**One-wheel powered carrier with a chair**

**Who needs it**
- Nature parks and heritage sites want to take visitors who cannot walk along narrow, rough paths where a wheelchair stops.
- One walking operator guides it from behind and balances it.
- Each order equips one site. The site's own mechanic looks after it, so wear parts must be common trade sizes.

**Goals**
- The rider's lean can be set, and stays set when the operator's hands go up or down.
- The rider can get on from the front or from the side.
- It stands by itself when the operator lets go.

**Targets**
- Rider: one adult, up to 100 kg.
- Slopes of 15 degrees, up and down; it holds there without power.
- 3 km/h with a rider.
- Roots and kerbs 80 mm high.
- 300 m of total climb on one charge.
- Hands anywhere from 650 to 850 mm above level ground.

**Limits**
- 48 V supply; 950 W of rated motor power in all.
- Not over 65 kg empty, for two people to lift.
- It goes through an 800 mm doorway and into a van bay 1,400 mm long and 800 mm wide, without tools.

**Safety**
- An emergency stop to ISO 13850 within reach of the operator's hand. The carrier is at rest and braked within 2 s of a stop or a loss of supply.
- Nothing that turns may reach the rider's feet or clothes.

**Environment**
- Outdoors all year: rain, mud, and washing with a hose at low pressure.

**Volume and cost**
- 20 a year.
- A premium product: safety and easy repair come before price, but money tied up in tooling must suit this volume.

## Design

**What one wheel has to carry**

1. **Loads.** I allow 56 kg for the machine, so 156 kg or 1,530 N rolls on one tyre.
   - Slope: 1,530 N × sin 15° × 0.228 m = 90 N m at the wheel.
   - 80 mm kerb: the lever is √(228² − 148²) = 173 mm, so 265 N m for a moment.
   - A rider who shifts 150 mm fore or aft: 981 N × 0.15 m = 147 N m about the axle.
   - Jolt: three times the weight, 4.6 kN.

2. **Wheel.** A 205/50-10 tyre, 456 mm across, on a trade rim with four M12 bolts. A 600 mm wheel would climb better, but the slope would then ask 119 N m and the seat would rise 72 mm.

**Keeping the rider level while the hands move**

3. **Handles that turn about the wheel's axis, with a motor.** With fixed handles, as on a wheelbarrow, the rider would tip 18° between hands at 650 and at 850 mm. A free pivot would leave nothing to hold the chair. So a motor sets the angle between chair and handles, over 94° between stops.

4. **The tie between the handles runs through the axle.** Both handles must turn as one. A bar behind the chair is simpler, but at the upper stop the handles stand at 88.5° to the body's base line and the chair's top bar at 75°, so the bar would have to pass through the back or, nearer the grips, the rider's head. Instead a 32 mm shaft runs through a hollow axle, 56 mm outside and 35 mm inside. In a jolt the 7075 axle sees at most 4.6 kN × 395 mm / 4 = 454 N m, or 53 MPa in its 49 mm circlip groove. Even if the groove's sharp corner raises that fivefold, 265 MPa stay under the 480 or so at which 7075-T6 yields. In plain riding a third of it, 88 MPa, alternates with each turn, and the alloy bears about 160 for long.

**Two drives beside one tyre**

5. **A box on each side.** A hub motor would save a chain, but its own axle lies where the handle shaft must pass. So the wheel's drive sits in the left box and the handles' drive in the right one. The motors reach through the inner walls into the free space beside the tyre, which keeps the boxes 90 mm wide inside.

6. **Wheel drive.** A 750 W motor of 2.4 N m, a 20:1 planetary gearbox and an 08B chain on 15 and 45 teeth.
   - Rated: 1.9 N m × 60 × 0.9 = 103 N m, for 90 needed. Peak: 5.2 × 60 × 0.9 = 280 N m, for 265 needed.
   - 3,000 rpm / 60 gives 4.3 km/h, held to 3 with a rider.
   - Chain pull at peak: 280 N m / 0.091 m = 3.1 kN; an 08B chain breaks at about 18 kN.
   - A 2 N m spring brake on the motor holds 120 N m at the wheel. A cable disc brake on the axle still works if the chain breaks.

7. **Handle drive.** A 200 W motor, a 160:1 strain wave gearbox and the same chain give 195 N m rated and 400 peak. The rated torque covers the rider's 147 N m, and the peak covers the reaction to the wheel's 280. Both at once would ask 427, so until this drive gives more, the rider must sit still while the carrier climbs a kerb without a ramp. On a long 15° climb the two add up to 237 N m, more than the rated torque, so the operator must then lean the rider forward to balance part of it. A brake of the same type locks the chair to the handles without power.

8. **Bearings.** Two sealed 6010 carry the axle in the inner walls; the left one locates it and the right one floats on a wave washer. Two sealed 6206 carry the handle shaft in the outer walls. A shim, chosen at assembly, keeps end load off them.

**Long handles from thin tube**

9. **Tube.** Peak torque puts 240 N on each grip. At the clamp's mouth that makes 240 N × 575 mm = 138 N m, or 290 MPa in a 19 × 2.5 mm tube, and 580 MPa if one hand takes it all. S355 would yield, so the handles are 42CrMo4, hardened and tempered, which yields at about 900 MPa.

10. **Case.** Each tube is clamped in a slit block between two 4 mm plates, which an aluminium ring and a keyed steel flange join to the shaft. A pin on each outer wall runs in a slot of the inner plate and forms both stops.

**A chair that lifts off**

11. **Mounting.** The chair is built on two 4 mm side plates and sits on two 16 mm cross rods, so it can be built apart and removed whole.

12. **Seat.** A canvas sling hangs between two bent tubes; a moulded shell would need a tool. With the chair upright the canvas pulls the top bar with about 790 N, half on each side: 395 N × 192 mm = 76 N m, or 113 MPa in the 22 × 2.5 mm back tube of 42CrMo4. Leaned forward, the pull can near the rider's 981 N, or 140 MPa. A threefold jolt then makes 420 MPa, for which this tube too must be hardened and tempered, to the same 900 MPa.

13. **Getting on.** Armrests and footrest fold 90° forward; spring plungers lock them down for riding. A plate behind the heels and the bridge over the tyre keep the rider off the tread.

**Power, stop and water**

14. **Energy.** Two 48 V, 5 Ah packs lie under the side covers and unplug behind the seat. Together they hold 480 Wh, of which a charge to 4.1 V a cell gives about 90%, or 430 Wh; 300 m of climb takes 1,530 N × 300 m = 128 Wh before losses.

15. **Stop.** A latching button sits beside the right grip. The drives ramp down in 1 s; at 1.5 s a timer without software cuts the contactor and the brakes fall in. An instant lock of a single wheel would pitch the rider forward.

16. **Cables and water.** The handle's cable runs inside the right tube and lies in a loose turn round the shaft's bearing housing. Three Bowden cables run under that handle. Controls sit in a gasketed case on the bridge; the boxes hold potted drivers and drain below.

**Making twenty a year**

- Walls, plates, lids and covers: laser-cut 6061 or 5052, without tooling. What is folded from aluminium is 5052, bent at a radius of one thickness. The boxes' end walls are sawn and milled.
- Hubs, housings, axle and shaft: turned, with keyways milled or broached.
- Clamp and rod blocks: milled 6061.
- Edge bands, case rims, motor caps and control case: PA12 printed from powder, since their bosses would otherwise need moulds.
- Armrest forks and sockets: investment cast A356, drilled in a jig.
- Handle and chair tubes: bent, drilled, chromed. The footrest's are straight and powder coated.
- Bought: wheel, gear motors, brakes, chains, sprockets, bearings, electronics, packs, grips, levers, pipe clamps.

**Assembly and service**

1. Shrink the hub on the axle; add wheel, brake disc and right bearing.
2. Build each box on its inner wall, slide both onto the axle, and bolt in the bridge with the control case.
3. Fit the wheel's sprocket and the axle nut, pass the handle shaft through, and add its sprocket.
4. Fit the chains and close the boxes; key on the handles.
5. Set the chair on, push in the rear rod, and bolt the front arms last.
6. Add packs, covers, armrests and footrest.

The chain is oiled through a panel. For a tyre change the left box slides off the axle.

**Check against the brief**

- 100 kg rider: the pieces worked out above hold; the whole is to be tested under a proof load.
- 15° slope: 96 of 103 N m with the open points, before rolling loss. The 7 N m left cover a rolling resistance of 2%, and a rough path can ask more. So it has to be worked out whether driver and gearbox can bear the motor's full 2.4 N m for long, which would give 130 N m at the wheel. The motor's heat on a long climb is to be tested, and so is soft ground. Held without power, 96 of 120 N m.
- 3 km/h: met, the motor allows 4.3.
- 80 mm kerb or root: missed on grip without a ramp, and with the open points the torque has nothing to spare there, 280 of 280 N m. With a ramp it is to be tested, and so is the operator's part, since the reaction puts 96 N m / 0.835 m = 115 N on the hands on the ramp, and would put 335 N on them at the bare edge. The bare edge asks a grip of 173 / 148 = 1.17 and rubber on stone gives about 0.8, so a loose ramp comes in the box, for the operator to take along: a 6 mm plate of 6061-T6, 300 mm wide and 330 mm long, of which 80 mm / sin 15° = 309 mm reach up to the kerb's edge. Grit tape covers both its faces, since the tyre on the plate and the plate on the kerb's edge each ask a grip of tan 15° = 0.27, which bare metal may not give when wet or muddy. With the open points, 1,620 N × 309 mm / 4 = 125 N m bend it at 70 MPa, of the 240 or so at which it yields. A 100 mm kerb asks 289 N m even without the open points, and a grip of 189 / 128 = 1.48, so it needs a longer ramp.
- 300 m climb: energy is there for the lift, 135 of 430 Wh with the open points; drive and rolling losses to be tested.
- Hands at 650 to 850 mm: met, up to 963 mm with the chair leaning back 15°.
- Lean stays set: missed if the rider shifts on a bare kerb, 427 of 400 N m. A higher current limit for the handle drive has to be worked out; its gearbox allows 176 N m, or 512 at the handles. The rest is to be tested.
- Access from front and side: the armrests fold clear of the side, to be tested with riders. From the front it is missed: the footrest juts forward when folded, so a rider who cannot walk would have to step on it. It must part in the middle and swing out to both sides; its hinges, its locks and what then keeps the heels off the tyre have to be worked out.
- Stands alone: missed until it has legs; to be tested with a rider getting on. The operator must first lower the handles; it then rests on wheel and both grips, leaning back 25 to 35°, which makes boarding awkward. If the operator lets go sooner, the rider falls, so a pair of sprung legs ahead of the wheel and a pair behind it, set wide against tipping sideways, must drop and lock as the hands leave the grips, with the chair upright; their reach, their release and the jolt if the wheel still rolls have to be worked out.
- 48 V, 950 W: met, 750 + 200 W.
- 65 kg: budget 50 kg, the sum of the pieces is about 56 kg, and 65 kg with the open points below, which leaves nothing to spare; to be weighed.
- Doorway and van bay: met without the legs, 688 mm wide over the shaft bolts (733 mm with the handles moved out) and at most about 1,190 mm long with the footrest down; with the legs folded up it is to be checked.
- Stop within 2 s: the timer is set to 1.5 s; stopping on a descent, and ISO 13850, to be tested.
- Rider kept off turning parts: shielded; to be tested with loose clothing.
- Rain and washing: to be tested. The bearings have only their own seals.
- Common wear parts: met for tyre, chains and bearings. Not shown for sprockets, brake pads and disc, whose 62 mm bore and six holes on 80 mm are not the usual bicycle pattern; a trade source has to be found, or the hub changed.
- Cost: not costed, nor is the tooling; wax moulds for the castings have to be weighed against printed patterns.

Trade-offs that I accept, but for the room for fingers, which stays open:
- The wheel's torque reacts on the operator's hands, about 108 N on a 15° slope and 115 N with the open points, unless the rider is leaned forward.
- The handles pass the side covers with 7.5 mm to spare, and the rear rod's screw heads with 2.6 mm, so fingers must be kept out. Both handles must move out by 22.4 mm, to leave a finger 25 mm; the longer shaft has to be worked out, and so have longer stop pins, since the present ones would no longer reach their slots. Loaded 31.4 mm out from the 4 mm walls instead of 9 mm, such pins would bend them 3.5 times as hard. The turn of the handle's cable would lie beyond the bearing housing, so it needs a new guide.
- A tyre change is a workshop job.
- On a long 15° descent the wheel feeds back up to 330 W, or 350 W with the open points. Its resistor takes 200 W for long, so the charger stops at 4.1 V a cell, to leave room in the packs.

Open points, not yet in the model that follows:
- Release waits for the legs, the room for fingers, the parted footrest and the torque of both drives.
- Together they may add 9 kg, with the loose ramp counted in; the slope then asks 96 of 103 N m, and a bare 80 mm kerb all of the 280.

design.py (build123d, millimetres) builds the pieces and their assembly, and ends with product, the parts list, where each made piece names the folder of its shop programs. Its other words: bodies: what moves as one, the first standing still; joins: how the copies of a body hold; joints: a tree, each at 0 in the pose drawn; stops: copies that meet at the end of a range; couples: gears, screws, belts and cables; rolls: how it runs on the floor; cables: drawn only; order: each copy with the way it comes from, and how far; show: about six seconds of the product at work; along: threaded on before the wire is fixed; carries: the load of its use; yearly: how many are made in a year; spec: the ratings, loads, sizes and flows of such a product; drives: what moves each axis; tools: tool points with their payload; balances: it walks, flies, swims or balances. Part 1 of 5:

FILE: design.py
"""One-wheel powered carrier with a chair.

Pieces of the body are drawn in its side view: X runs to the rear, Y up, Z along the axle to the left, and the origin is the wheel's centre.
"""
import math
from collections import namedtuple

from build123d import *


# ---- Pose
BODY_LEAN = 15  # backward
HANDLE_ANGLE = 56.5  # above the body's X
HANDLE_RANGE = (-62, 32)  # from stop to stop: lowered to park, raised to go downhill; the controller keeps 2 degrees off each
FOLD = 90  # footrest and armrests

# ---- Wheel
TYRE_R, RIM_R, BEAD_R, BEAD_Z = 228, 141, 127, 89
TYRE_SECTION = [(TYRE_R, 42), (216, 90), (174, 106)]  # corners of the section: radius, half width
TYRE_ROUNDS, TYRE_WAIST = (56, 38, 70), 174  # at the waist, the shoulder and the crown's edge
TYRE_WALL, TREAD_PITCHES, TREAD_RIB, TREAD_DEEP = 10, 54, 40, 5
RIM_WALL, RIM_WELL_R, RIM_DISC_Z, RIM_DISC_T = 4, 108, 10, 6
RIM_PCD, RIM_PILOT = 101.6, 66  # 10 inch wheel, four M12

# ---- Drive boxes
INNER_Z, INNER_T, BOX_W, OUTER_T = 172, 5, 90, 4
BOX_Z = INNER_Z + INNER_T
OUTER_Z = BOX_Z + BOX_W
SKIN_Z = OUTER_Z + OUTER_T
BOX_R, BOX_TAPER, BOX_TOP, OUTER_TOP = 119, 7, 258, 240
BAND_T, BAND_RISE, BAND_BOSS_R, BAND_BOSS_D, BAND_ANGLES = 3, 10, 109, 10, (200, 247, 293, 340)
SEAM = 0.2  # between covers
SHEET_T, BEND_R = 2, 2  # all sheet is bent at a radius of one thickness
END_T, END_FLOOR, END_RIM, POCKET_R = 12, 3, 14, 6
END_SCREWS = (22, 108, 198)  # up the end wall
FRONT_POCKETS, REAR_POCKETS = [(10, 121), (141, 180)], [(10, 220)]
BUTTON_Y, BUTTON_HOLE, SOCKET_Y, SOCKET_HOLE = 146, 22.3, 70, 16.2  # 22 mm power button and 16 mm charging socket, on the left
LID_SCREW_Z, LID_NOTCHES, LID_NOTCH = 30, (-38, 38), (4, 12)
GROMMET_Z = 205  # in the lids
PANEL = [(-80, 217), (78, 217), (84, 103), (-74, 103)]
PANEL_SCREWS = [(-46, 209), (46, 209), (-46, 111), (46, 111)]
WINDOW, WINDOW_Y = (76, 84), 162  # to oil the chain
LEAD_SLOT, LEAD_SLOT_Y = (30, 9), 64  # for the handle's cable
CLIP_HIGH, CLIP_REACH, WALL_CLIP_Y, CASE_CLIP_X = 4, 7, 88, 120  # hold that cable
BOWDEN_CLIP_Y, BOWDEN_CLIP_Z = 268, 60  # behind the bridge
DRAIN_D = 5
EAR, EAR_R = [(124, 215), (128, 250)], 13  # carries the rear rod
BRIDGE_Y, BRIDGE_L, BRIDGE_T, BRIDGE_LIP, BRIDGE_TAB = 248, 196, 4, 18, 24
BRIDGE_SCREWS, CLINCH_HOLE = [(x, 236) for x in (-68, -34, 34, 68)], 6.4

# ---- Drives
CHAIN_PITCH, CHAIN_LINKS, ROLLER_D, PIN_D, LINK_H = 12.7, 60, 8.51, 4.45, 11.8  # ISO 606 08B-1
ROLLER_W, INNER_LINK_W, PIN_L, LINK_T = 7.75, 11.3, 17, 1.55
PINION_TEETH, SPROCKET_TEETH, TOOTH_W = 15, 45, 7.2
CHAIN_Z, MOTOR_Y = 254, 180.33  # the centre distance of a taut chain
SPROCKET_Z = CHAIN_Z - TOOTH_W / 2
SPROCKET_BORE, SPROCKET_PCD = 62, 80
OUTPUT_D, OUTPUT_RECESS, PINION_PCD, PINION_DOWEL = 40, (20, 4), 31.5, (5, 10)  # ISO 9409-1-31.5-7-M5: seven screws and a dowel, 45 degrees apart
MOTOR_PLATE_Z, MOTOR_PLATE_T, MOTOR_PLATE_R, MOTOR_EAR_R, CHAIN_ADJUST = 234, 6, 46, 11, 4
MOTOR_POSTS, MOTOR_POST_D = [(-66, 140), (66, 140), (-64, 195), (64, 195)], 18
GEAR_D, GEAR_L, GEAR_PILOT, GEAR_PCD = 80, 40, 52, 68
WHEEL_GEAR_D, HANDLE_GEAR_D = 76, 107  # over the planetary gearbox, and over the strain wave gearbox of size 25
MOTOR_D, MOTOR_L, ROTOR_D = 90, 34, 10
WHEEL_RATIO, HANDLE_RATIO = 20, 160
BRAKE_D, BRAKE_L, BRAKE_PCD, BRAKE_DISC_T, BRAKE_HUB = 76, 32, 66, 5.5, (18, 14)
RELEASE_ARM, RELEASE_T = 40, 3  # lifts the brake's armature by hand, over a ramp
RELEASE_PLANE = BRAKE_L + SEAM + RELEASE_T / 2
CAP_BORE, CAP_WALL, CAP_L, CAP_FOOT = 100, 2.5, 54, 5
CAP_SCREWS = [(-58, 166), (58, 166)]

# ---- Axle and handle shaft
AXLE_D, AXLE_BORE, AXLE_SEAT, WHEEL_SEAT = 56, 35, 50, 52
AXLE_BEARING, SHAFT_BEARING = (50, 61.4, 80, 16), (30, 41.5, 62, 16)  # 6010, 6206: bore, over the inner ring, outside, width
AXLE_BEARING_Z, AXLE_ENDS, BEARING_FLOAT = 190, (-206, 265.5), 1.5  # the left bearing locates the axle, the right one floats
AXLE_NUT, AXLE_RELIEF = (45, 62, 8), (42.7, 3)  # slotted round nut M45 x 1.5: thread, outside, width; the thread's relief
TIGHT, SLIDE, HUB_PLAY, SHRINK, PILOT_PLAY = 0.01, 0.04, 0.08, 0.08, 0.2  # k5, h5 and M7 bearing seats, steel hubs, clamped hubs, the wheel hub, pilots in cut plate
EDGE = 0.5  # lead-in chamfers
AXLE_HUB_Z = AXLE_BEARING_Z + AXLE_BEARING[3]
AXLE_HUB_L = SPROCKET_Z + 7 - AXLE_HUB_Z
AXLE_HUB_D, HUB_FLANGE_D, HUB_FLANGE_T = 72, 96, 12
WHEEL_HUB_L, WHEEL_HUB_D, WHEEL_FLANGE_D, WHEEL_FLANGE_T = 50, 72, 128, 16
WHEEL_HUB_Z = RIM_DISC_Z + RIM_DISC_T - WHEEL_HUB_L
AXLE_HOUSING_PILOT, AXLE_HOUSING_D, AXLE_HOUSING_PCD = 88, 112, 100
SHAFT_HOUSING_PILOT, SHAFT_HOUSING_D, SHAFT_HOUSING_PCD, SHAFT_HOUSING_T = 70, 92, 81, 6
SHAFT_D, SHAFT_BORE, SHAFT_SEAT, SHAFT_END = 32, 14, 30, 319
SHAFT_BOLT, SUPPORT_RING, END_WASHER = 16, (30, 42, 2.5), (17, 40, 6)  # DIN 988 and DIN 7349: bore, outside, thickness
SHAFT_SHIM = 1  # chosen to suit the measured width of the body, so that the bearings of the shaft bear no end load
HUB_SET_SCREW, HUB_SET_Z = (6, 8), 16
SHAFT_HUB_Z, SHAFT_HUB_D = SPROCKET_Z - 37, 50
AXLE_KEY, WHEEL_KEY = (14, 9, 40, 5.5, 3.8), (16, 10, 40, 6, 4.3)  # DIN 6885: width, height, length, depth in the shaft and in the hub
FLANGE_KEY, SPROCKET_KEY, ROTOR_KEY = (8, 7, 28, 4, 3.3), (8, 7, 50, 4, 3.3), (3, 3, 12, 1.8, 1.4)
WHEEL_CLIP = (49, 2, 2.15)  # DIN 471-52: groove, thickness, groove's width
BORE_CLIP = (83.5, 2.5, 2.65)  # DIN 472-80
DISC_D, DISC_T = 160, 2  # hand brake
CALIPER_SHIM = (6.2, 12, 1)  # centres the caliper on the disc
DISC_HUB_Z = BEARING_FLOAT - AXLE_BEARING_Z
DISC_Z = SPROCKET_Z - AXLE_HUB_Z + DISC_HUB_Z
CALIPER_SCREWS, PAD_GAP = [(92, -25.5), (92, 25.5)], 0.2  # both pads can be set
BRAKE_ARM, BRAKE_LEAD = 30, 12  # of the caliper, and of its screw

# ---- Handles
CASE_Z, CASE_INNER_T, CASE_W, CASE_OUTER_T = 278, 4, 22, 4
CASE_FACE = CASE_Z + CASE_INNER_T + CASE_W + CASE_OUTER_T
HANDLE_Z = CASE_Z + CASE_INNER_T + CASE_W / 2
CASE_R, CASE_OPENING, CASE_WALL, CASE_SCREW_R = 114, 112, 3, 107
TAIL_KNEE, TAIL_HALF, TAIL_END, TAIL_CUT = 184, 28, 264, 15
CASE_SCREW_ANGLES = (58, 70, 106, 143, 180, 217, 254, 290, 302)
CASE_WINDOWS, WINDOW_RADII, WINDOW_WIDTHS = 10, (69, 90), (29, 37)
RING_D, RING_BORE, RING_PROUD, RING_BACK_D, RING_BACK_T, RING_FLOOR, RING_SCREW_R = 112, 92, 6, 134, 13, 11, 61
RING_Z = CASE_FACE - CASE_OUTER_T - RING_BACK_T
RING_SKIRT, RING_LEAD_ANGLE = CASE_W - RING_BACK_T, -18  # the ring reaches back to the inner plate, and lets the handle's cable through
STOP_PIN, STOP_R, STOP_PLAY = (16, 13), 76, 0.6  # on each outer wall; it runs in a slot of the inner case plate
STOP_FOOT = (38, 5)  # spreads the pin's load on the wall
FLANGE_D, FLANGE_T, FLANGE_PCD, FLANGE_L, BOSS_D = 88, 8, 66, 41, 42
FLANGE_Z = SKIN_Z + SHAFT_BEARING[3]
BLOCK_START = 176
BLOCK_SCREWS = [(x, side * 21) for x in (188, 230, 246) for side in (1, -1)]
HANDLE_BOLTS = (196, 208, 220)
BLOCK_SLIT, BLOCK_PIN, BLOCK_PINS = 4, (5, 24), [(182, -14), (252, -14)]  # the bolts draw the block shut on the tube; its tapped jaw is pinned to the case
HANDLE_D, HANDLE_WALL, HANDLE_START, HANDLE_KNEE, HANDLE_BEND, HANDLE_BEND_R, HANDLE_REACH = 19, 2.5, 186, 594, 32, 60, 325
GRIP_D, GRIP_L, COLLAR_L = 30, 110, 12
SLIDE_ON_BORE = HANDLE_D + 0.2  # of the collars and controls that slide over a handle
LEVER_X, LEVER_PIVOT, LEVER_CABLE, LEVER_PULL, PERCH_SCREW = 176, (0, -26), (0, -47), 9, 16  # on the inner side of the right handle, clear of the floor when parked
BOWDEN_D, BOWDEN_SPREAD, TIES = 5, 25, (380, 540)  # three, side by side under the right handle
THUMB_X, THUMB_R, THUMB_TURN = 196, 19, 25
POD, POD_X, POD_FLOOR, STOP_X = (64, 48, 36), 132, 15, -12  # holds the stop button beside the right hand
ROCKER, ROCKER_X, ROCKER_TURN = (12, 6, 24), 21, 10  # on the pod: raises the handles, or lowers them to park
RELEASE_X, RELEASE_PIVOT, RELEASE_CABLE, RELEASE_PULL, RELEASE_APART = 76, (0, -22), (0, -36), 20, 12  # twin lever that frees the motors' brakes

# ---- Chair mounts
FRONT_ROD, REAR_ROD, ROD_D, ROD_HOLE, ROD_TAPER = (-165, 270), (138, 280), 16, 16.3, (1.5, 2.5)
ROD_COLLAR, ROD_COLLAR_HOLE = (8.4, 10, 3), 12  # under the rod screws: the covers float, and bear none of the load
ARM_T, ARM_BLOCK_T, ARM_Z, ARM_TOP_R = 5, 15, 242.5, 12
ARM = [(-174, 180), (-142, 163), (-104, 163), (-99, 207), (-124, 214), (-124, 250)]
ARM_FOOT, ARM_FOOT_T, ARM_LUG, ARM_LUG_T = (123, 198), 8, (140, 181), 26  # up the end wall
ARM_FOOT_SCREWS, ARM_BOLTS, ARM_BOLT_OUT = (131, 190), (149, 172), 17
SIDE_Z, SIDE_T = 215, 4
BELT_AT, BELT_W, BELT_T, BELT_LUG_T, BELT_DROP = (-112, 372), 38, 1.2, 3, 60  # lap belt
SIDE = [(-183, 250), (-183, 290), (-146, 392), (95, 392), (150, 311), (150, 271), (143, 264), (-135, 264), (-143, 250)]
ROD_BLOCK_X, ROD_BLOCK_Y, ROD_BLOCK_W, ROD_BLOCK_SLOT, ROD_BLOCK_ROOF = (-183, -143), (250, 289), 47, 26, 6
ROD_BLOCK_SCREWS = [(-150, 257), (-150, 278)]
KEEPER_T, KEEPER_W, KEEPER_SCREW_Y, KEEPER_SCREW_Z = 3, 46, 260, 18.3

# ---- Upper covers and packs
COVER_Z = 276
COVER_CREST = [(-185, 291), (-147, 394), (96, 394), (152, 312)]  # the edges with a flange
COVER_SKIRT = [(150, 272), (144, 267), (119, 267), (119, 296), (111, 296), (111, 267), (-135, 267), (-140, 267), (-140, 286), (-147, 286), (-147, 257), (-181, 257)]
COVER_SCREWS = [(-171, 298), (-101, 383), (64, 383), (140, 304)]
TUBE_NOTCH, FRONT_NOTCH, REAR_NOTCH = 25, (50, 77), 66
FRONT_SCREWS, FRONT_SCREW_Z = (22, 78), 261  # up the cover's front
BRACKET_T, BRACKET_FOOT, BRACKET_ARM, BRACKET_SCREWS = 12, (17, 47), 12, (30, 42)  # takes those two screws
PACK, PACK_AT, PACK_Z = (245, 100, 26), (-18.5, 327), 246  # eleven cells stand in a row; two, the protection board and the fuse lie along it
PACK_EARS, PACK_EAR_T, PACK_STAND = (120, 110), 3, 30
PACK_SOCKET, PACK_SOCKET_D, PACK_SOCKET_Z, PLUG_L, PLUG_REACH = (PACK_AT[0], 348), 20, 213, 20, 16  # it reaches through the side plate, behind the seat

# ---- Chair
TUBE_D, TUBE_WALL, BACK_WALL, TUBE_Z = 22, 2, 2.5, 230
SEAT_BAR, SEAT_SLOPE, SEAT_CORNER_R, SEAT_L, SEAT_BOLTS = (-275, 391), 19, 68, 206, (138, 190)
TOP_BAR, BACK_LEAN, BACK_CORNER_R, BACK_R = (192, 720), 13, 80, 205
BACK_BOLTS = (226, 33)  # along the seat's side; degrees round the big bend
SLING_W, SLING_T, SLING_VALLEY, SLING_R, SLEEVE_ANGLE, SLEEVE_LAP = 390, 1, (-108, 268), 50, 14, 40
HEM_W, HEM_T, SEAT_PAD = 12, 1, (90, 364, 20)
KNUCKLE, ARMREST_LEAN, ARMREST_RISE, ARMREST_SLOPE, ARMREST_R = (-178, 415), 12, 147, 6, 50
FORK_D, FORK_W, FORK_AT, FORK_L, TONGUE_T, TONGUE_PLAY = 34, 32, 88, 38, 12, 0.3
FORK_NECK, FORK_ROUND = [(0, 17, 15), (0.35, 16, 14), (0.65, 14, 12.5), (1, 14, 12)], 8  # share of the way from tube to knuckle, half axes
FORK_BOSS, SOCKET_SLIT, CAST_FILLET = 16, 4, 0.8
SOCKET_STEP, SOCKET_STEP_AT, SOCKET_STEP_SLOPE = 0.8, 29, 22  # the collar stands proud above a slanted crease
BOLT_SLEEVE, CRADLE_SLEEVE, SLEEVE_PLAY = 8, 7, 0.1  # spacers in the tubes, which the bolts clamp
SOCKET_FROM, SOCKET_FLOOR, SOCKET_TO, SOCKET_LOBE, SOCKET_LOBE_R, PINCH_HALF = 18, 22, 52, (19, 40), 11, 11
CRADLE_T, CRADLE_PLAY, CRADLE_TROUGH, CRADLE_TAIL, CRADLE_H, CRADLE_BOLTS, LOCK_X = 2, 0.2, (-56, -15), 11, (8, 24), (6, 17), -34
FLARE_W, FLARE_L, FLARE_ANGLE, FLARE_RELIEF = 26, 10, 35, 2  # lips that lead the armrest into its cradle; behind them its cheeks rise to the bolts
LOCK_D, LOCK_STROKE, LOCK_HOLE, LOCK_BODY, LOCK_PLAY = 6, 7, 8, (12, 13), 1.5  # spring plunger
BACK_GIVE = 3  # a rider's weight draws the back forward; the armrest's hole leaves the plunger room for it

# ---- Footrest
PIPE_D, PIPE_WALL, POST_Z = 28, 2, 250.5
POST_PIVOT, POST_RAKE, POST_UP, POST_DOWN, POST_BOLT_GAP, FOOT_BAR_DOWN = (-263, 305), 7.5, 22, 270, 20, 153
CHEEK_Z, CHEEK_T = 266, 5
CHEEK_LOBE = [(28, -27), (8, -35), (-14, -34), (-14, 0), (-22, 0), (-22, 15), (0, 29), (24, 24)]  # about the pivot, along the post
CHEEK_NECK = [(-204, 309), (-186, 288), (-143, 288), (-143, 251), (-183, 251), (-197, 263)]
POST_SLEEVE, POST_WASHER, CHEEK_WASHER, SWING_PLAY = (10, 32), (10.2, 16, 1), (6.4, 16, 2), 0.3
LATCH_R, LATCH_ANGLE, LATCH_EDGE = 22, 55, 9  # a plunger outside the right cheek holds the footrest down or folded
LATCH_FLANKS = ((15, 0), (-5, 10))  # the latch plate is widest at the pivot
JOINT_WALL, JOINT_H, JOINT_L, JOINT_BOLT, JOINT_SEAT = 2.3, 36, 72, 32, 44
HEEL_W, HEEL_T = 98, 1.5
HEEL_TAIL, HEEL_SCREW_GAP, HEEL_WASHER = 20, 56, (4.3, 12, 2.5)  # behind the posts
GUARD_T, GUARD_LAP, GUARD_LIP = 3, 6, 25  # a plate behind the heel band keeps the heels off the tyre

# ---- Electrics
POWER_D, SIGNAL_D, LEAD_D = 7, 4, 3  # cables
DRIVER, DRIVER_Y, DRIVER_PITCH = (78, 52, 22), 92, 62
DRIVER_SOCKETS = {"phases": (-1, 17, 9, POWER_D), "dump": (-1, 0, 14, SIGNAL_D), "CAN": (-1, -17, 16, SIGNAL_D),
                  "brake": (1, 17, 5, LEAD_D), "power": (1, 0, 16, POWER_D), "Hall": (1, -17, 11, SIGNAL_D)}  # front or rear, height, off the wall, cable
RESISTOR, RESISTOR_AT, RESISTOR_PITCH, RESISTOR_HOLE = (44, 140, 22), (-80, 48), 152, 12  # in the open air, beside the tyre
CONTROL_CASE, CONTROL_X, CONTROL_FLOOR, CONTROL_LIP, CONTROL_BOSS = (300, 98, 36), 39, 2, (4, 3), 9  # on the bridge; its X runs to the left, its Y to the rear
GASKET_T, GASKET_SQUEEZE = 3, 1
FLOOR_SEAL_D, FLOOR_RECESS_D, TRAY_BOSS = 11, 12, 16  # a foam ring under the case at each tray screw, which goes in with thread sealant
ENTRIES, ENTRY_HIGH = {"pack": (32, POWER_D), "power": (18, POWER_D), "rear": (4, SIGNAL_D), "middle": (-13, SIGNAL_D), "front": (-24, SIGNAL_D)}, 26  # in each end of it
GROMMET_HOLES = {POWER_D: 11, SIGNAL_D: 7}
TRAY_SIZE, TRAY_T, TRAY_HIGH, TRAY_BOLTS = (274, 89), 3, 4, [(-131, 38), (15, -20), (131, -38), (131, 12)]
BOARD, BOARD_T, BOARD_HOLES, BOARD_AT, BOARD_SPACER = (122, 58), 1.6, (112, 48), (-70, -15), (3.2, 6, 4)
BOARD_PLUGS = {"supply": (-36, 22), "wheel drive": (-48, 11), "coil": (-48, -12), "handle drive": (48, 11), "power button": (-48, -1), "service": (19, -23),
               "handle": (48, -13), "encoder": (48, -1), "buffer": (-36, -22)}
MODULES = {"Contactor": ((40, 34, 26), (50, 27), 50), "Small fuse": ((34, 14, 26), (94, 1), 44), "Converter": ((46, 34, 13), (92, -27), 56),
           "Buffer": ((100, 26, 14), (-68, 30), 110)}  # size, place on the tray, pitch of the screws
STOP_BUTTON, POWER_BUTTON, SOCKET = (29.5, 11), ((25, 2), (22, 13), (18, 32)), ((19, 5), (16, 10), (12, 15))  # head, barrel, contacts
STOP_STEM, STOP_TRAVEL = 18, 5
ENCODER_D, ENCODER_W, ENCODER_HUB, ENCODER_STAND, READER, READER_SCREWS = 81.5, 10, (62, 18), 40, (25, 35), [(58, -14), (58, 14)]
READER_GAP = 0.8  # set in its wide holes

# ---- Screws
PITCH = {3: 0.5, 4: 0.7, 5: 0.8, 6: 1, 8: 1.25, 12: 1.75, 16: 2, 45: 1.5}
CLEAR = {3: 3.4, 4: 4.5, 5: 5.5, 6: 6.6, 8: 9, 12: 13}
CORE = {3: 2.5, 4: 3.3, 5: 4.2, 6: 5, 8: 6.8, 12: 10.2, 16: 14}
HEADS = {"ISO7380": {3: (5.7, 1.65, 2), 4: (7.6, 2.2, 2.5), 5: (9.5, 2.75, 3), 6: (10.5, 3.3, 4), 8: (14, 4.4, 5)},
         "ISO4762": {3: (5.5, 3, 2.5), 4: (7, 4, 3), 5: (8.5, 5, 4), 6: (10, 6, 5), 8: (13, 8, 6)},
         "ISO10642": {8: (17.9, 4.96, 5)}, "ISO4017": {12: (18, 7.5, 0), 16: (24, 10, 0)}}  # across, high, key
NUTS = {5: (8, 4.7, 6.2), 6: (10, 5.2, 7)}  # ISO 7040: across flats, hexagon, overall
HEXAGONS = {3: 5.5, 4: 7, 5: 8}
TAPPING_D, TAPPING_L, TAPPING_PILOT, SET_SCREW_L = 3.5, 16, 2.8, 6

UP = (Align.CENTER, Align.CENTER, Align.MIN)
DOWN = (Align.CENTER, Align.CENTER, Align.MAX)
X, Y, Z = Vector(1, 0, 0), Vector(0, 1, 0), Vector(0, 0, 1)
Bore = namedtuple("Bore", "at along d depth tapped through sink reamed", defaults=(False, True, 0, False))  # a drilled hole
Flange = namedtuple("Flange", "start end outline holes up t", defaults=(SHEET_T,))  # folded from the edge start to end, with the base on its left
Turned = namedtuple("Turned", "outside inside grooves", defaults=((), ()))  # points (radius, z); grooves (diameter, z, width)


# ---- Geometry that several pieces share
def polar(r, degrees):
    return Vector(r, 0).rotate(Axis.Z, degrees)


def circle_of(diameter, count, first=0):
    return [polar(diameter / 2, first + 360 * k / count) for k in range(count)]


def grid(size, centre=(0, 0)):
    return [Vector(centre) + Vector(i * size[0] / 2, j * size[1] / 2) for j in (-1, 1) for i in (-1, 1)]


def crossing(p, heading_p, q, heading_q):
    """Where two lines meet."""
    a, b = polar(1, heading_p), polar(1, heading_q)
    return Vector(p) + a * ((Vector(q) - Vector(p)).cross(b).Z / a.cross(b).Z)


def bearing_of(vector):
    return math.degrees(math.atan2(vector.Y, vector.X))


def on(frame, x, y=0, z=0):
    return (frame * Pos(x, y, z)).position


def area(points, mode=Mode.ADD):
    """Adds a polygon to the open sketch."""
    points = [Vector(p) for p in points]
    turn = sum(p.cross(q).Z for p, q in zip(points, points[1:] + points[:1]))
    return Polygon(*[(p.X, p.Y) for p in points[::1 if turn > 0 else -1]], align=None, mode=mode)


def discs(points, d, mode=Mode.SUBTRACT):
    with Locations(*points):
        Circle(d / 2, mode=mode)


def round_off(sketch, points, radius):
    fillet([sketch.vertices().sort_by_distance(Vector(p))[0] for p in points], radius)


def tapped(points, d, depth, z=0):
    """Threads right through a plate or flange that starts at z."""
    return [Bore(Vector(p) + Z * z, Z, d, depth, True) for p in points]


def drill(bores):
    """Cuts holes in the open part; under a blind thread the core hole runs on for three pitches."""
    for hole in bores:
        with Locations(Plane(hole.at, z_dir=hole.along)):
            Cylinder(hole.d / 2, hole.depth, align=UP, mode=Mode.SUBTRACT)
            if hole.tapped and not hole.through:
                Cylinder(CORE[hole.d] / 2, hole.depth + 3 * PITCH[hole.d], align=UP, mode=Mode.SUBTRACT)
            if hole.sink:
                Cone(hole.sink / 2, 0, hole.sink / 2, align=UP, mode=Mode.SUBTRACT)


def stepped(start, *steps, inside=False):
    """A turned face from steps (diameter, where it ends), with a chamfer on each edge that stands out; a third size makes it smaller."""
    way, points = -1 if inside else 1, []
    radii, ends = [step[0] / 2 for step in steps], [start] + [step[1] for step in steps]
    for k, r in enumerate(radii):
        for z, beside, inward in ((ends[k], k - 1, 1), (ends[k + 1], k + 1, -1)):
            drop = way * (r - radii[beside]) if 0 <= beside < len(radii) else math.inf
            edge = min(EDGE, max(drop, 0), *steps[k][2:])
            corner = [(r - way * edge, z), (r, z + inward * edge)][::inward]
            points += [p for p in dict.fromkeys(corner) if not points or math.dist(p, points[-1]) > 1e-6]
    return points


def section_of(piece):
    """Half the section of a turned piece."""
    with BuildSketch(Plane.XZ) as half:
        inside = piece.inside or [(0, piece.outside[0][1]), (0, piece.outside[-1][1])]
        area([*piece.outside, *inside[::-1]])
        for d, z, width in piece.grooves:
            into_bore = piece.inside and d / 2 > max(r for r, _ in piece.inside) and d / 2 - max(r for r, _ in piece.inside) < 2
            reach = -3 if into_bore else 3
            area([(d / 2, z), (d / 2 + reach, z), (d / 2 + reach, z + width), (d / 2, z + width)], Mode.SUBTRACT)
    return half.sketch


def hub_keyway(bore, key, length):
    Box(bore / 2 + key[4], key[0], length, align=(Align.MIN, Align.CENTER, Align.MIN), mode=Mode.SUBTRACT)


def key_seat(seat, key, z):
    """The frame of a key in its shaft: Z points outward from the keyway's floor, X along the shaft."""
    return Plane((seat / 2 - key[3], 0, z), x_dir=Z, z_dir=X)


def keyway(seat, key, z):
    with BuildSketch(key_seat(seat, key, z)) as slot:
        SlotOverall(key[2], key[0])
    return slot.sketch


def tube_path(points, radii):
    """A centre line with a bend of the given radius at each corner."""
    points, last = [Vector(p) for p in points], Vector(points[0])
    with BuildLine() as path:
        for before, corner, after, r in zip(points, points[1:], points[2:], radii):
            a, b = (corner - before).normalized(), (after - corner).normalized()
            reach = r * math.tan(math.radians(a.get_angle(b)) / 2)
            Line(last, corner - a * reach)
            TangentArc(corner - a * reach, last := corner + b * reach, tangent=a)
        Line(last, points[-1])
    return path.wire()


def tube_section(points, d, wall):
    with BuildSketch(Plane(points[0], z_dir=Vector(points[1]) - Vector(points[0]))) as section:
        Circle(d / 2)
        Circle(d / 2 - wall, mode=Mode.SUBTRACT)
    return section.sketch


def across(points, d, width, z=0):
    """Holes along Z through a tube or fitting that is centred on z."""
    return [Bore(Vector(p) + Z * (z + width / 2), -Z, d, width) for p in points]


def folded(flange):
    """A flange with its bend, on a base that lies from z = 0 to the sheet's thickness."""
    along = (Vector(flange.end) - Vector(flange.start)).normalized()
    out, rise = along.cross(Z), Z * flange.up
    axis = Vector(flange.start) + Z * flange.t / 2 + rise * 1.5 * flange.t
    with BuildPart() as part:
        with BuildSketch(Plane(axis, x_dir=out, z_dir=out.cross(-rise))):
            Circle(2 * flange.t)
            Circle(flange.t, mode=Mode.SUBTRACT)
            Rectangle(3 * flange.t, 3 * flange.t, align=Align.MIN, mode=Mode.INTERSECT)
        extrude(amount=(Vector(flange.end) - Vector(flange.start)).length, dir=along)
        with BuildSketch(Plane(axis + out * flange.t, x_dir=along, z_dir=along.cross(rise))):
            area(flange.outline)
            for d, points in flange.holes:
                discs(points, d)
        extrude(amount=flange.t, dir=out)
    return part.part


def walk(frame, moves):
    """The frames along a strip; a move is a length, or a radius and an angle to the left."""
    frames = [frame]
    for move in moves:
        if isinstance(move, tuple):
            side = math.copysign(move[0], move[1])
            frames.append(frames[-1] * Pos(0, side) * Rot(0, 0, move[1]) * Pos(0, -side))
        else:
            frames.append(frames[-1] * Pos(move, 0))
    return frames


def ribbon(frame, moves, thickness):
    """The edge of a strip of cloth."""
    frames = walk(frame, moves)
    with BuildSketch() as edge:
        with BuildLine():
            for y in (thickness / 2, -thickness / 2):
                for move, a, b in zip(moves, frames, frames[1:]):
                    if isinstance(move, tuple):
                        ThreePointArc(on(a, 0, y), on(walk(a, [(move[0], move[1] / 2)])[1], 0, y), on(b, 0, y))
                    else:
                        Line(on(a, 0, y), on(b, 0, y))
            for end in (frames[0], frames[-1]):
                Line(on(end, 0, thickness / 2), on(end, 0, -thickness / 2))
        make_face()
    return edge.sketch


def sleeve(tube_d, thickness, angle, side, room=0, lead=0):
    """Cloth goes round a tube, comes back and is sewn to itself; it leaves room where the tube bends away at the angle lead."""
    r, ease, a = (tube_d + thickness) / 2, 2 * tube_d, math.radians(angle)
    back = (r * (1 + math.cos(a)) + room * math.sin(math.radians(lead)) - ease * (1 - math.cos(a)) - thickness - 0.1) / math.sin(a)
    wrap = [(r, side * (180 - lead)), room, (r, side * (lead + angle))] if room else [(r, side * (180 + angle))]
    return [*wrap, back, (ease, -side * angle), SLEEVE_LAP]


def strip(middle, before, after):
    """The first frame and all moves of a strip that runs both ways from the frame middle."""
    start = walk(middle * Rot(0, 0, 180), before)[-1] * Rot(0, 0, 180)
    return start, [(m[0], -m[1]) if isinstance(m, tuple) else m for m in before[::-1]] + after


def hem(frame, moves, first, last, aside):
    """A strip that lies on some moves of another; aside is to the left."""
    return walk(frame, moves)[first] * Pos(0, aside), [(m[0] - aside * math.copysign(1, m[1]), m[1]) if isinstance(m, tuple) else m for m in moves[first:last]]


# ---- Drive boxes
FRONT_SLOPE = Rot(0, 0, -BOX_TAPER) * Pos(-BOX_R, BAND_RISE + SEAM)  # foot of the front wall's outer face, Y up the wall
END_L = (BOX_TOP - FRONT_SLOPE.position.Y) / math.cos(math.radians(BOX_TAPER))
BOX_TOP_HALF = -on(FRONT_SLOPE, 0, END_L).X
LID_SCREW_X = BOX_TOP_HALF - END_T / 2


def flipped(point):
    return Vector(-Vector(point).X, Vector(point).Y)


WALL_SCREWS = [p for y in END_SCREWS for p in (on(FRONT_SLOPE, END_T / 2, y), flipped(on(FRONT_SLOPE, END_T / 2, y)))]
BAND_SCREWS = [polar(BAND_BOSS_R, a) for a in BAND_ANGLES]
DRIVER_SCREWS = [p + Y * DRIVER_Y for p in circle_of(DRIVER_PITCH, 2, 90)]
RESISTOR_SCREWS = [p + Vector(RESISTOR_AT) for p in circle_of(RESISTOR_PITCH, 2, 90)]
RESISTOR_LEAD = (RESISTOR_AT[0], DRIVER_Y + DRIVER_SOCKETS["dump"][1])
STOP_AT = polar(STOP_R, 180 + HANDLE_ANGLE + sum(HANDLE_RANGE) / 2)
SHAFT_HOUSING_SCREWS = circle_of(SHAFT_HOUSING_PCD, 6)


def wall_outline(top):
    """Round below, where the band lies on it; an ear behind carries the rear rod."""
    corner = crossing(FRONT_SLOPE.position, 90 - BOX_TAPER, (0, top), 0)
    foot, step, tangent = on(FRONT_SLOPE, 0), on(FRONT_SLOPE, BAND_T), polar(BOX_R - BAND_T, 180 - BOX_TAPER)
    root = Vector(BOX_TOP_HALF + 3, top)
    with BuildSketch() as wall:
        Circle(BOX_R - BAND_T)
        area([tangent, step, foot, corner, root, Vector(REAR_ROD) + polar(EAR_R, 140), Vector(REAR_ROD) + polar(EAR_R, -35), *EAR[::-1],
              flipped(on(FRONT_SLOPE, 0, ARM_BOLTS[0])), flipped(foot), flipped(step), flipped(tangent)])
        discs([REAR_ROD], 2 * EAR_R, Mode.ADD)
        round_off(wall, EAR, 20)
        discs([REAR_ROD], ROD_HOLE)
        discs(WALL_SCREWS, CLEAR[4])
        discs(BAND_SCREWS, 4)
    return wall.sketch


def inner_wall_threads(right):
    return tapped(CAP_SCREWS + DRIVER_SCREWS + RESISTOR_SCREWS, 4, INNER_T) + tapped(READER_SCREWS * right, 3, INNER_T)


def make_inner_wall(right=False):
    """The right one also carries the encoder's reader and the brake caliper."""
    with BuildPart() as wall:
        with BuildSketch():
            add(wall_outline(BOX_TOP + SHEET_T))
            discs([(0, 0)], AXLE_HOUSING_PILOT)
            discs(circle_of(AXLE_HOUSING_PCD, 6, 30) + BRIDGE_SCREWS, CLEAR[5])
            discs(MOTOR_POSTS + CALIPER_SCREWS * right, CLEAR[6])
            discs([RESISTOR_LEAD], RESISTOR_HOLE)
            discs([(0, MOTOR_Y)], CAP_BORE)
        extrude(amount=INNER_T)
        drill(inner_wall_threads(right))
    return wall.part


def make_right_inner_wall():
    return make_inner_wall(True)


def outer_wall_threads(right):
    return tapped(PANEL_SCREWS + SHAFT_HOUSING_SCREWS, 4, OUTER_T) + tapped([(-CLIP_REACH, WALL_CLIP_Y)] * right, 3, OUTER_T)


def make_outer_wall(right=False):
    """The right one lets the handle's cable in."""
    with BuildPart() as wall:
        with BuildSketch():
            add(wall_outline(OUTER_TOP))
            discs([(0, 0)], SHAFT_HOUSING_PILOT)
            discs(MOTOR_POSTS, MOTOR_POST_D + PILOT_PLAY)
            discs([STOP_AT], CLEAR[8])
            with Locations((0, WINDOW_Y)):
                RectangleRounded(*WINDOW, 10, mode=Mode.SUBTRACT)
            if right:
                with Locations((0, LEAD_SLOT_Y)):
                    SlotOverall(*LEAD_SLOT, rotation=90, mode=Mode.SUBTRACT)
        extrude(amount=OUTER_T)
        drill(outer_wall_threads(right))
    return wall.part


def make_right_outer_wall():
    return make_outer_wall(True)


def end_wall_holes(side):
    """side: 1 or -1 for a front wall, which carries the arm block; 0 for a rear wall."""
    down = Vector(0, -1, 0).rotate(Axis.X, -BOX_TAPER)
    holes = [Bore(Vector(s * BOX_W / 2, y, END_T / 2), -X * s, 4, 9.5, True, False) for s in (1, -1) for y in END_SCREWS]
    holes += [Bore(Vector(s * LID_SCREW_Z, END_L, 0) + X.cross(-down) * END_T / 2, down, 4, 9.5, True, False) for s in (1, -1)]
    return holes + tapped([(side * (BOX_Z + BOX_W / 2 - ARM_Z), y) for y in ARM_FOOT_SCREWS if side], 6, END_T)


def make_end_wall(side, controls=False):
    """The outer face lies on z = 0; the top is cut level for the lid."""
    with BuildPart() as wall:
        with BuildSketch(Plane.YZ):
            area([(0, 0), (END_L, 0), (END_L + END_T * math.tan(math.radians(BOX_TAPER)), END_T), (0, END_T)])
        extrude(amount=BOX_W / 2, both=True)
        with BuildSketch(Plane.XY.offset(END_FLOOR)):
            for low, high in FRONT_POCKETS if side else REAR_POCKETS:
                with Locations((0, (low + high) / 2)):
                    RectangleRounded(BOX_W - 2 * END_RIM, high - low, POCKET_R)
        extrude(amount=END_T, mode=Mode.SUBTRACT)
        if controls:
            drill([Bore(Y * BUTTON_Y, Z, BUTTON_HOLE, END_T), Bore(Y * SOCKET_Y, Z, SOCKET_HOLE, END_T)])
        drill(end_wall_holes(side))
    return wall.part


def make_left_front_wall():
    return make_end_wall(1)


def make_right_front_wall():
    return make_end_wall(-1)


def make_rear_wall():
    return make_end_wall(0, controls=True)


def make_right_rear_wall():
    return make_end_wall(0)


def make_band():
    """Wraps the edges of both walls; its bosses stand between them."""
    inner_r = BOX_R - BAND_T + SEAM
    with BuildPart() as band:
        start, moves = strip(Pos(0, -(BOX_R + inner_r) / 2), [((BOX_R + inner_r) / 2, -90 - BOX_TAPER), BAND_RISE], [((BOX_R + inner_r) / 2, 90 + BOX_TAPER), BAND_RISE])
        extrude(ribbon(start, [moves[0], (moves[1][0], 2 * moves[1][1]), moves[3]], BOX_R - inner_r), amount=SKIN_Z - INNER_Z, dir=Z)
        with BuildSketch(Plane.XY.offset(INNER_T)):
            for a in BAND_ANGLES:
                with Locations(Rot(0, 0, a) * Pos(BAND_BOSS_R, 0)):
                    Circle(BAND_BOSS_D / 2)
                    Rectangle(inner_r - BAND_BOSS_R + 1, BAND_BOSS_D, align=(Align.MIN, Align.CENTER))
        extrude(amount=BOX_W)
        drill([Bore(p + Z * z, way, TAPPING_PILOT, TAPPING_L) for p in BAND_SCREWS for z, way in ((INNER_T, Z), (INNER_T + BOX_W, -Z))])
        drill([Bore(Vector(0, -BOX_R - 1, INNER_T + BOX_W / 2), Y, DRAIN_D, 2 * BAND_T)])
    return band.part


LID_W = OUTER_Z - BOX_Z - SEAM
LID_DROP = BOX_TOP - BEND_R - OUTER_TOP - SEAM
LID_HOLES = grid((2 * LID_SCREW_X, 2 * LID_SCREW_Z), (0, BOX_W / 2))
LID_ENTRIES = {d: [(CONTROL_X + y, OUTER_Z - GROMMET_Z) for name, (y, size) in ENTRIES.items() if size == d and name != "pack"] for d in GROMMET_HOLES}
LID_FLANGES = [Flange((-BOX_TOP_HALF, 0), (BOX_TOP_HALF, 0), [(0, 0), (2 * BOX_TOP_HALF, 0), (2 * BOX_TOP_HALF, LID_DROP), *[
    (BOX_TOP_HALF + x + dx * LID_NOTCH[0] / 2, LID_DROP - deep * LID_NOTCH[1]) for x in LID_NOTCHES[::-1] for dx, deep in ((1, 0), (1, 1), (-1, 1), (-1, 0))],
        (0, LID_DROP)], [], -1)]


def lid_base(side):
    with BuildSketch() as base:
        Rectangle(2 * BOX_TOP_HALF, LID_W, align=(Align.CENTER, Align.MIN))
        discs(LID_HOLES, CLEAR[4])
        for d, points in LID_ENTRIES.items():
            discs([(side * x, y) for x, y in points], GROMMET_HOLES[d])
    return base.sketch


def make_lid(side=1):
    with BuildPart() as lid:
        extrude(lid_base(side), amount=SHEET_T)
        add([folded(flange) for flange in LID_FLANGES])
    return lid.part


def make_right_lid():
    return make_lid(-1)


def make_panel():
    with BuildPart() as panel:
        with BuildSketch() as outline:
            area(PANEL)
            fillet(outline.vertices(), 3)
            discs(PANEL_SCREWS, CLEAR[4])
        extrude(amount=SHEET_T)
    return panel.part


BRIDGE_BASE = (BRIDGE_L - 4 * BRIDGE_T, 2 * INNER_Z - 4 * BRIDGE_T)
BRIDGE_RELIEF = 4
BRIDGE_HOLES = (tapped([(CONTROL_X + y, -x) for x, y in TRAY_BOLTS], 4, BRIDGE_T)
                + [Bore(Vector(BRIDGE_L / 2, side * BOWDEN_CLIP_Z, BOWDEN_CLIP_Y - CLIP_REACH - BRIDGE_Y), -X, 3, BRIDGE_T, True) for side in (1, -1)]
                + [Bore(Vector(x, side * INNER_Z, y - BRIDGE_Y), -Y * side, CLINCH_HOLE, BRIDGE_T) for side in (1, -1) for x, y in BRIDGE_SCREWS])


def bridge_flanges():
    """A lip turns up at the front and at the rear; a tab turns down at each wall, notched for the motor's cap."""
    x, y = BRIDGE_BASE[0] / 2, BRIDGE_BASE[1] / 2
    lip_l, lip_h, tab_l, tab_h = 2 * (y - BRIDGE_RELIEF), BRIDGE_LIP - 2 * BRIDGE_T, 2 * (x - BRIDGE_RELIEF), BRIDGE_TAB - 2 * BRIDGE_T
    lip = [(0, 0), (lip_l, 0), (lip_l, lip_h), (0, lip_h)]
    tab = [(0, 0), (tab_l, 0), (tab_l, tab_h), *[(tab_l / 2 + dx, tab_h - dy) for dx, dy in ((24, 0), (18, 6), (-18, 6), (-24, 0))], (0, tab_h)]
    return ([Flange((s * x, -s * lip_l / 2), (s * x, s * lip_l / 2), lip, [], 1, BRIDGE_T) for s in (1, -1)]
            + [Flange((s * tab_l / 2, s * y), (-s * tab_l / 2, s * y), tab, [], -1, BRIDGE_T) for s in (1, -1)])


def bridge_base():
    with BuildSketch() as base:
        Rectangle(*BRIDGE_BASE)
        discs(grid((BRIDGE_L - 56, 2 * INNER_Z - 70))[::2], 6)  # drains
    return base.sketch


def make_bridge():
    """Ties the boxes together and shields the chair from the tyre."""
    with BuildPart() as bridge:
        extrude(bridge_base(), amount=BRIDGE_T)
        add([folded(flange) for flange in bridge_flanges()])
        drill(BRIDGE_HOLES)
    return bridge.part


# ---- Motor mounts
GEAR_SCREWS = circle_of(GEAR_PCD, 4, 45)
MOTOR_POST = Turned(stepped(0, (MOTOR_POST_D, MOTOR_PLATE_Z - BOX_Z)))
MOTOR_POST_THREADS = [Bore(Z * (MOTOR_PLATE_Z - BOX_Z), -Z, 8, 15, True, False), Bore(Z * 0, Z, 6, 15, True, False)]
SPACER_L, SPACER_FLOOR = SKIN_Z - MOTOR_PLATE_Z - MOTOR_PLATE_T - EDGE, 8
MOTOR_SPACER = Turned(stepped(0, (MOTOR_POST_D, SPACER_L)), [(CLEAR[8] / 2, 0), (CLEAR[8] / 2, SPACER_FLOOR), (7, SPACER_FLOOR), (7, SPACER_L)])


def make_motor_plate():
    """Its slots set the chain's tension; it spreads the motor's heat to the posts and both walls."""
    posts = [Vector(p) - Y * MOTOR_Y for p in MOTOR_POSTS]
    with BuildPart() as plate:
        with BuildSketch():
            Circle(MOTOR_PLATE_R)
            corners = [posts[k] for k in (0, 1, 3, 2)]
            area(corners)
            for a, b in zip(corners, corners[1:] + corners[:1]):
                SlotCenterPoint((a + b) / 2, a, 2 * MOTOR_EAR_R)
            with Locations(*posts):
                SlotCenterToCenter(CHAIN_ADJUST, CLEAR[8], rotation=90, mode=Mode.SUBTRACT)
            discs([(0, 0)], GEAR_PILOT + PILOT_PLAY)
            discs(GEAR_SCREWS, CLEAR[6])
        extrude(amount=MOTOR_PLATE_T)
    return plate.part


def make_motor_post():
    with BuildPart() as post:
        revolve(section_of(MOTOR_POST), Axis.Z)
        drill(MOTOR_POST_THREADS)
    return post.part


def make_motor_spacer():
    """Clamps the motor plate to a post; its end is a dowel in the outer wall."""
    with BuildPart() as spacer:
        revolve(section_of(MOTOR_SPACER), Axis.Z)
    return spacer.part


RELEASE_Z = MOTOR_PLATE_Z - GEAR_L - MOTOR_L - RELEASE_PLANE


def make_motor_cap(side=1):
    """The sheath of the release cable ends in a boss at the rear."""
    ears = [Vector(p) - Y * MOTOR_Y for p in CAP_SCREWS]
    release = Plane((0, -RELEASE_ARM, INNER_Z - RELEASE_Z), z_dir=-X * side)
    with BuildPart() as cap:
        Cylinder(CAP_BORE / 2 + CAP_WALL, CAP_L, align=UP)
        fillet(cap.edges().group_by(Axis.Z)[-1], 4)
        with BuildSketch():
            for ear in ears:
                SlotCenterPoint(ear / 2, ear, 12)
        extrude(amount=CAP_FOOT)
        with Locations(release):
            Cylinder(BOWDEN_D, CAP_BORE / 2, align=UP)
            Cylinder(BOWDEN_D / 2 + 0.1, CAP_BORE / 2, align=UP, mode=Mode.SUBTRACT)
        Cylinder(CAP_BORE / 2, CAP_L - CAP_WALL, align=UP, mode=Mode.SUBTRACT)
        drill([Bore(ear, Z, CLEAR[4], CAP_FOOT) for ear in ears])
    return cap.part


def make_right_motor_cap():
    return make_motor_cap(-1)


# ---- Control case: sealed, apart from the chains, and opened from behind the seat
CONTROL_SCREWS = [Vector(i * (CONTROL_CASE[0] - CONTROL_BOSS - 1) / 2, j * (CONTROL_CASE[1] - CONTROL_BOSS - 1) / 2) for i in (0, 1, -1) for j in (1, -1)]
MODULE_SCREWS = [Vector(at) + p for _, at, pitch in MODULES.values() for p in circle_of(pitch, 2)]
BOARD_SCREWS = grid(BOARD_HOLES, BOARD_AT)
TRAY_THREADS = tapped(MODULE_SCREWS + BOARD_SCREWS, 3, TRAY_T)


def control_outline(inset=0):
    with BuildSketch() as outline:
        RectangleRounded(CONTROL_CASE[0] - 2 * inset, CONTROL_CASE[1] - 2 * inset, 5 - inset)
        if inset:
            discs(CONTROL_SCREWS, CONTROL_BOSS)
    return outline.sketch


def make_control_case():
    length, _, high = CONTROL_CASE
    with BuildPart() as case:
        extrude(control_outline(), amount=high)
        extrude(Pos(0, 0, CONTROL_FLOOR) * control_outline(SHEET_T), amount=high - CONTROL_FLOOR - CONTROL_LIP[1], mode=Mode.SUBTRACT)
        extrude(Pos(0, 0, high) * control_outline(CONTROL_LIP[0]), amount=-CONTROL_LIP[1], mode=Mode.SUBTRACT)
        with Locations(*TRAY_BOLTS):
            Cylinder(TRAY_BOSS / 2, TRAY_HIGH, align=UP)
            Cylinder(FLOOR_RECESS_D / 2, GASKET_T - GASKET_SQUEEZE, align=UP, mode=Mode.SUBTRACT)
        drill([Bore(Vector(p), Z, CLEAR[4], TRAY_HIGH) for p in TRAY_BOLTS] + [Bore(p + Z * high, -Z, TAPPING_PILOT, TAPPING_L) for p in CONTROL_SCREWS])
        drill([Bore(Vector(-length / 2, y, ENTRY_HIGH), X, GROMMET_HOLES[d], length) for y, d in ENTRIES.values()])
    return case.part


def make_control_gasket():
    with BuildPart() as gasket:
        with BuildSketch():
            add(control_outline())
            add(control_outline(CONTROL_LIP[0]), mode=Mode.SUBTRACT)
            discs(CONTROL_SCREWS, 4)
        extrude(amount=GASKET_T)
    return gasket.part


def make_floor_seal():
    with BuildPart() as seal:
        with BuildSketch():
            Circle(FLOOR_SEAL_D / 2)
            discs([(0, 0)], CLEAR[4])
        extrude(amount=GASKET_T)
    return seal.part


def make_control_lid():
    with BuildPart() as lid:
        with BuildSketch():
            add(control_outline())
            discs(CONTROL_SCREWS, 4)
        extrude(amount=SHEET_T)
    return lid.part


def make_tray():
    with BuildPart() as tray:
        with BuildSketch():
            RectangleRounded(*TRAY_SIZE, 3)
            discs(CONTROL_SCREWS[:2], CONTROL_BOSS + 3)
            discs(TRAY_BOLTS, CLEAR[4])
        extrude(amount=TRAY_T)
        drill(TRAY_THREADS)
    return tray.part


def make_controller_board():
    with BuildPart() as board:
        with BuildSketch():
            Rectangle(*BOARD)
            discs(grid(BOARD_HOLES), 3.2)
        extrude(amount=BOARD_T)
    return board.part


# ---- Hollow axle, its hubs and housings
DISC_SHOULDER = DISC_HUB_Z + AXLE_HUB_L
AXLE_HUB_BORE = AXLE_SEAT - TIGHT + HUB_PLAY  # passes over a bearing's seat
AXLE_NUT_Z, WHEEL_CLIP_Z = AXLE_HUB_Z + AXLE_HUB_L, WHEEL_HUB_Z - WHEEL_CLIP[2]
AXLE_NECK_Z = AXLE_NUT_Z - AXLE_RELIEF[1]
# The wheel hub is shrunk on. The nut clamps the left bearing and the sprocket's hub to the shoulder; without it the left box slides off, for a change of tyre.
AXLE = Turned(stepped(AXLE_ENDS[0], (AXLE_SEAT + TIGHT, DISC_SHOULDER), (WHEEL_SEAT + SHRINK, WHEEL_HUB_Z + WHEEL_HUB_L), (AXLE_D, AXLE_BEARING_Z),
                      (AXLE_SEAT - TIGHT, AXLE_NECK_Z), (AXLE_NUT[0], AXLE_ENDS[1])),
              stepped(AXLE_ENDS[0], (AXLE_BORE, AXLE_ENDS[1]), inside=True), [(AXLE_RELIEF[0], AXLE_NECK_Z, AXLE_RELIEF[1]), (WHEEL_CLIP[0], WHEEL_CLIP_Z, WHEEL_CLIP[2])])
AXLE_KEYS = [(AXLE_SEAT, AXLE_KEY, z + AXLE_HUB_L / 2) for z in (AXLE_HUB_Z, DISC_HUB_Z)] + [(WHEEL_SEAT, WHEEL_KEY, WHEEL_HUB_Z + WHEEL_HUB_L / 2)]
AXLE_HUB_FACE = SPROCKET_Z - AXLE_HUB_Z
AXLE_HUB = Turned(stepped(0, (SPROCKET_BORE, 4), (AXLE_HUB_D, AXLE_HUB_FACE - HUB_FLANGE_T), (HUB_FLANGE_D, AXLE_HUB_FACE), (SPROCKET_BORE - 2 * SLIDE, AXLE_HUB_L)),
    stepped(0, (AXLE_HUB_BORE, AXLE_HUB_L), inside=True))
AXLE_HUB_THREADS = tapped(circle_of(SPROCKET_PCD, 6), 8, HUB_FLANGE_T, AXLE_HUB_FACE - HUB_FLANGE_T) + [Bore(Vector(-AXLE_HUB_D / 2, 0, HUB_SET_Z), X, HUB_SET_SCREW[0],
    12, True)]
WHEEL_HUB_FACE = WHEEL_HUB_L - RIM_DISC_T
WHEEL_HUB = Turned(stepped(0, (WHEEL_HUB_D, WHEEL_HUB_FACE - WHEEL_FLANGE_T), (WHEEL_FLANGE_D, WHEEL_HUB_FACE), (RIM_PILOT - PILOT_PLAY, WHEEL_HUB_L)),
    stepped(0, (WHEEL_SEAT, WHEEL_HUB_L), inside=True))
WHEEL_HUB_THREADS = tapped(circle_of(RIM_PCD, 4, 45), 12, WHEEL_FLANGE_T, WHEEL_HUB_FACE - WHEEL_FLANGE_T)
AXLE_HOUSING_LIP = AXLE_HUB_Z - INNER_Z

AXLE_HOUSING = Turned(stepped(0, (AXLE_HOUSING_PILOT - PILOT_PLAY, INNER_T), (AXLE_HOUSING_D, INNER_T + 8), (AXLE_HOUSING_PILOT + 2, AXLE_HOUSING_LIP + 3)),
                      stepped(0, (AXLE_BEARING[2] + SLIDE / 2, AXLE_HOUSING_LIP), (72, AXLE_HOUSING_LIP + 3), inside=True),
                          [(BORE_CLIP[0], AXLE_BEARING_Z - INNER_Z - BORE_CLIP[2], BORE_CLIP[2])])
AXLE_HOUSING_THREADS = tapped(circle_of(AXLE_HOUSING_PCD, 6, 30), 5, 8, INNER_T)


def make_axle():
    with BuildPart() as axle:
        revolve(section_of(AXLE), Axis.Z)
        for seat, key, z in AXLE_KEYS:
            extrude(keyway(seat, key, z), amount=key[1], mode=Mode.SUBTRACT)
    return axle.part


def make_axle_hub():
    """One carries the wheel's sprocket, one the brake disc."""
    with BuildPart() as hub:
        revolve(section_of(AXLE_HUB), Axis.Z)
        hub_keyway(AXLE_SEAT, AXLE_KEY, AXLE_HUB_L)
        drill(AXLE_HUB_THREADS)
    return hub.part


def make_wheel_hub():
    with BuildPart() as hub:
        revolve(section_of(WHEEL_HUB), Axis.Z)
        hub_keyway(WHEEL_SEAT, WHEEL_KEY, WHEEL_HUB_L)
        drill(WHEEL_HUB_THREADS)
    return hub.part


def make_axle_housing():
    with BuildPart() as housing:
        revolve(section_of(AXLE_HOUSING), Axis.Z)
        drill(AXLE_HOUSING_THREADS)
    return housing.part


# ---- Handle shaft, which ties both handles together through the axle
SHAFT_SHOULDERS = (SUPPORT_RING[2] - SHAFT_HUB_Z, SKIN_Z - SHAFT_SHIM - SUPPORT_RING[2])  # sharp, each with a support ring
SHAFT = Turned(stepped(-SHAFT_END, (SHAFT_SEAT - SLIDE, -FLANGE_Z), (SHAFT_SEAT - TIGHT, SHAFT_SHOULDERS[0]), (SHAFT_D, SHAFT_SHOULDERS[1], 0.1),
    (SHAFT_SEAT - TIGHT, FLANGE_Z), (SHAFT_SEAT - SLIDE, SHAFT_END)),
               [(SHAFT_BORE / 2, -SHAFT_END), (SHAFT_BORE / 2, SHAFT_END)])
SHAFT_THREADS = [Bore(Z * side * SHAFT_END, -Z * side, SHAFT_BOLT, 29, True, False) for side in (1, -1)]
SHAFT_HUB_L, SHAFT_HUB_FACE = SKIN_Z - SHAFT_HUB_Z, SPROCKET_Z - SHAFT_HUB_Z
SHAFT_KEYS = [(SHAFT_SEAT, FLANGE_KEY, side * (FLANGE_Z + SHAFT_END) / 2) for side in (1, -1)] + [(SHAFT_SEAT, SPROCKET_KEY, -SHAFT_HUB_Z - SHAFT_HUB_L / 2)]
SHAFT_HUB = Turned(stepped(0, (SHAFT_HUB_D - SLIDE, SHAFT_HUB_FACE - HUB_FLANGE_T), (HUB_FLANGE_D, SHAFT_HUB_FACE), (SPROCKET_BORE - 2 * SLIDE, SHAFT_HUB_FACE + 7),
    (BOSS_D, SHAFT_HUB_L)),
                   stepped(0, (SHAFT_SEAT - TIGHT + SLIDE, SHAFT_HUB_L), inside=True))
SHAFT_HUB_THREADS = tapped(circle_of(SPROCKET_PCD, 6), 8, HUB_FLANGE_T, SHAFT_HUB_FACE - HUB_FLANGE_T)
SHAFT_HOUSING_L = OUTER_T + SHAFT_BEARING[3] + 1
SHAFT_HOUSING = Turned(stepped(0, (SHAFT_HOUSING_PILOT - PILOT_PLAY, OUTER_T), (SHAFT_HOUSING_D, OUTER_T + SHAFT_HOUSING_T), (SHAFT_HOUSING_PILOT, SHAFT_HOUSING_L)),
                       stepped(0, (54, OUTER_T), (SHAFT_BEARING[2] - TIGHT, SHAFT_HOUSING_L), inside=True))
SHAFT_HOUSING_HOLES = [Bore(p + Z * OUTER_T, Z, CLEAR[4], SHAFT_HOUSING_T) for p in SHAFT_HOUSING_SCREWS]
FLANGE_BACK = RING_Z + RING_FLOOR - FLANGE_Z
HANDLE_FLANGE = Turned(stepped(0, (BOSS_D - 2 * SLIDE, FLANGE_BACK), (FLANGE_D, FLANGE_BACK + FLANGE_T), (BOSS_D, FLANGE_L)),
    stepped(0, (SHAFT_SEAT, FLANGE_L), inside=True))
HANDLE_FLANGE_HOLES = [Bore(p + Z * (FLANGE_BACK + FLANGE_T), -Z, CLEAR[8], FLANGE_T, sink=18) for p in circle_of(FLANGE_PCD, 4, 45)]
RING_L = RING_BACK_T + CASE_OUTER_T + RING_PROUD
HUB_RING = Turned(stepped(-RING_SKIRT, (RING_BACK_D, RING_BACK_T), (RING_D - PILOT_PLAY, RING_L)),
                  stepped(-RING_SKIRT, (CASE_OPENING, 0), (BOSS_D, RING_FLOOR), (RING_BORE, RING_L), inside=True))
RING_SCREWS = circle_of(2 * RING_SCREW_R, CASE_WINDOWS)
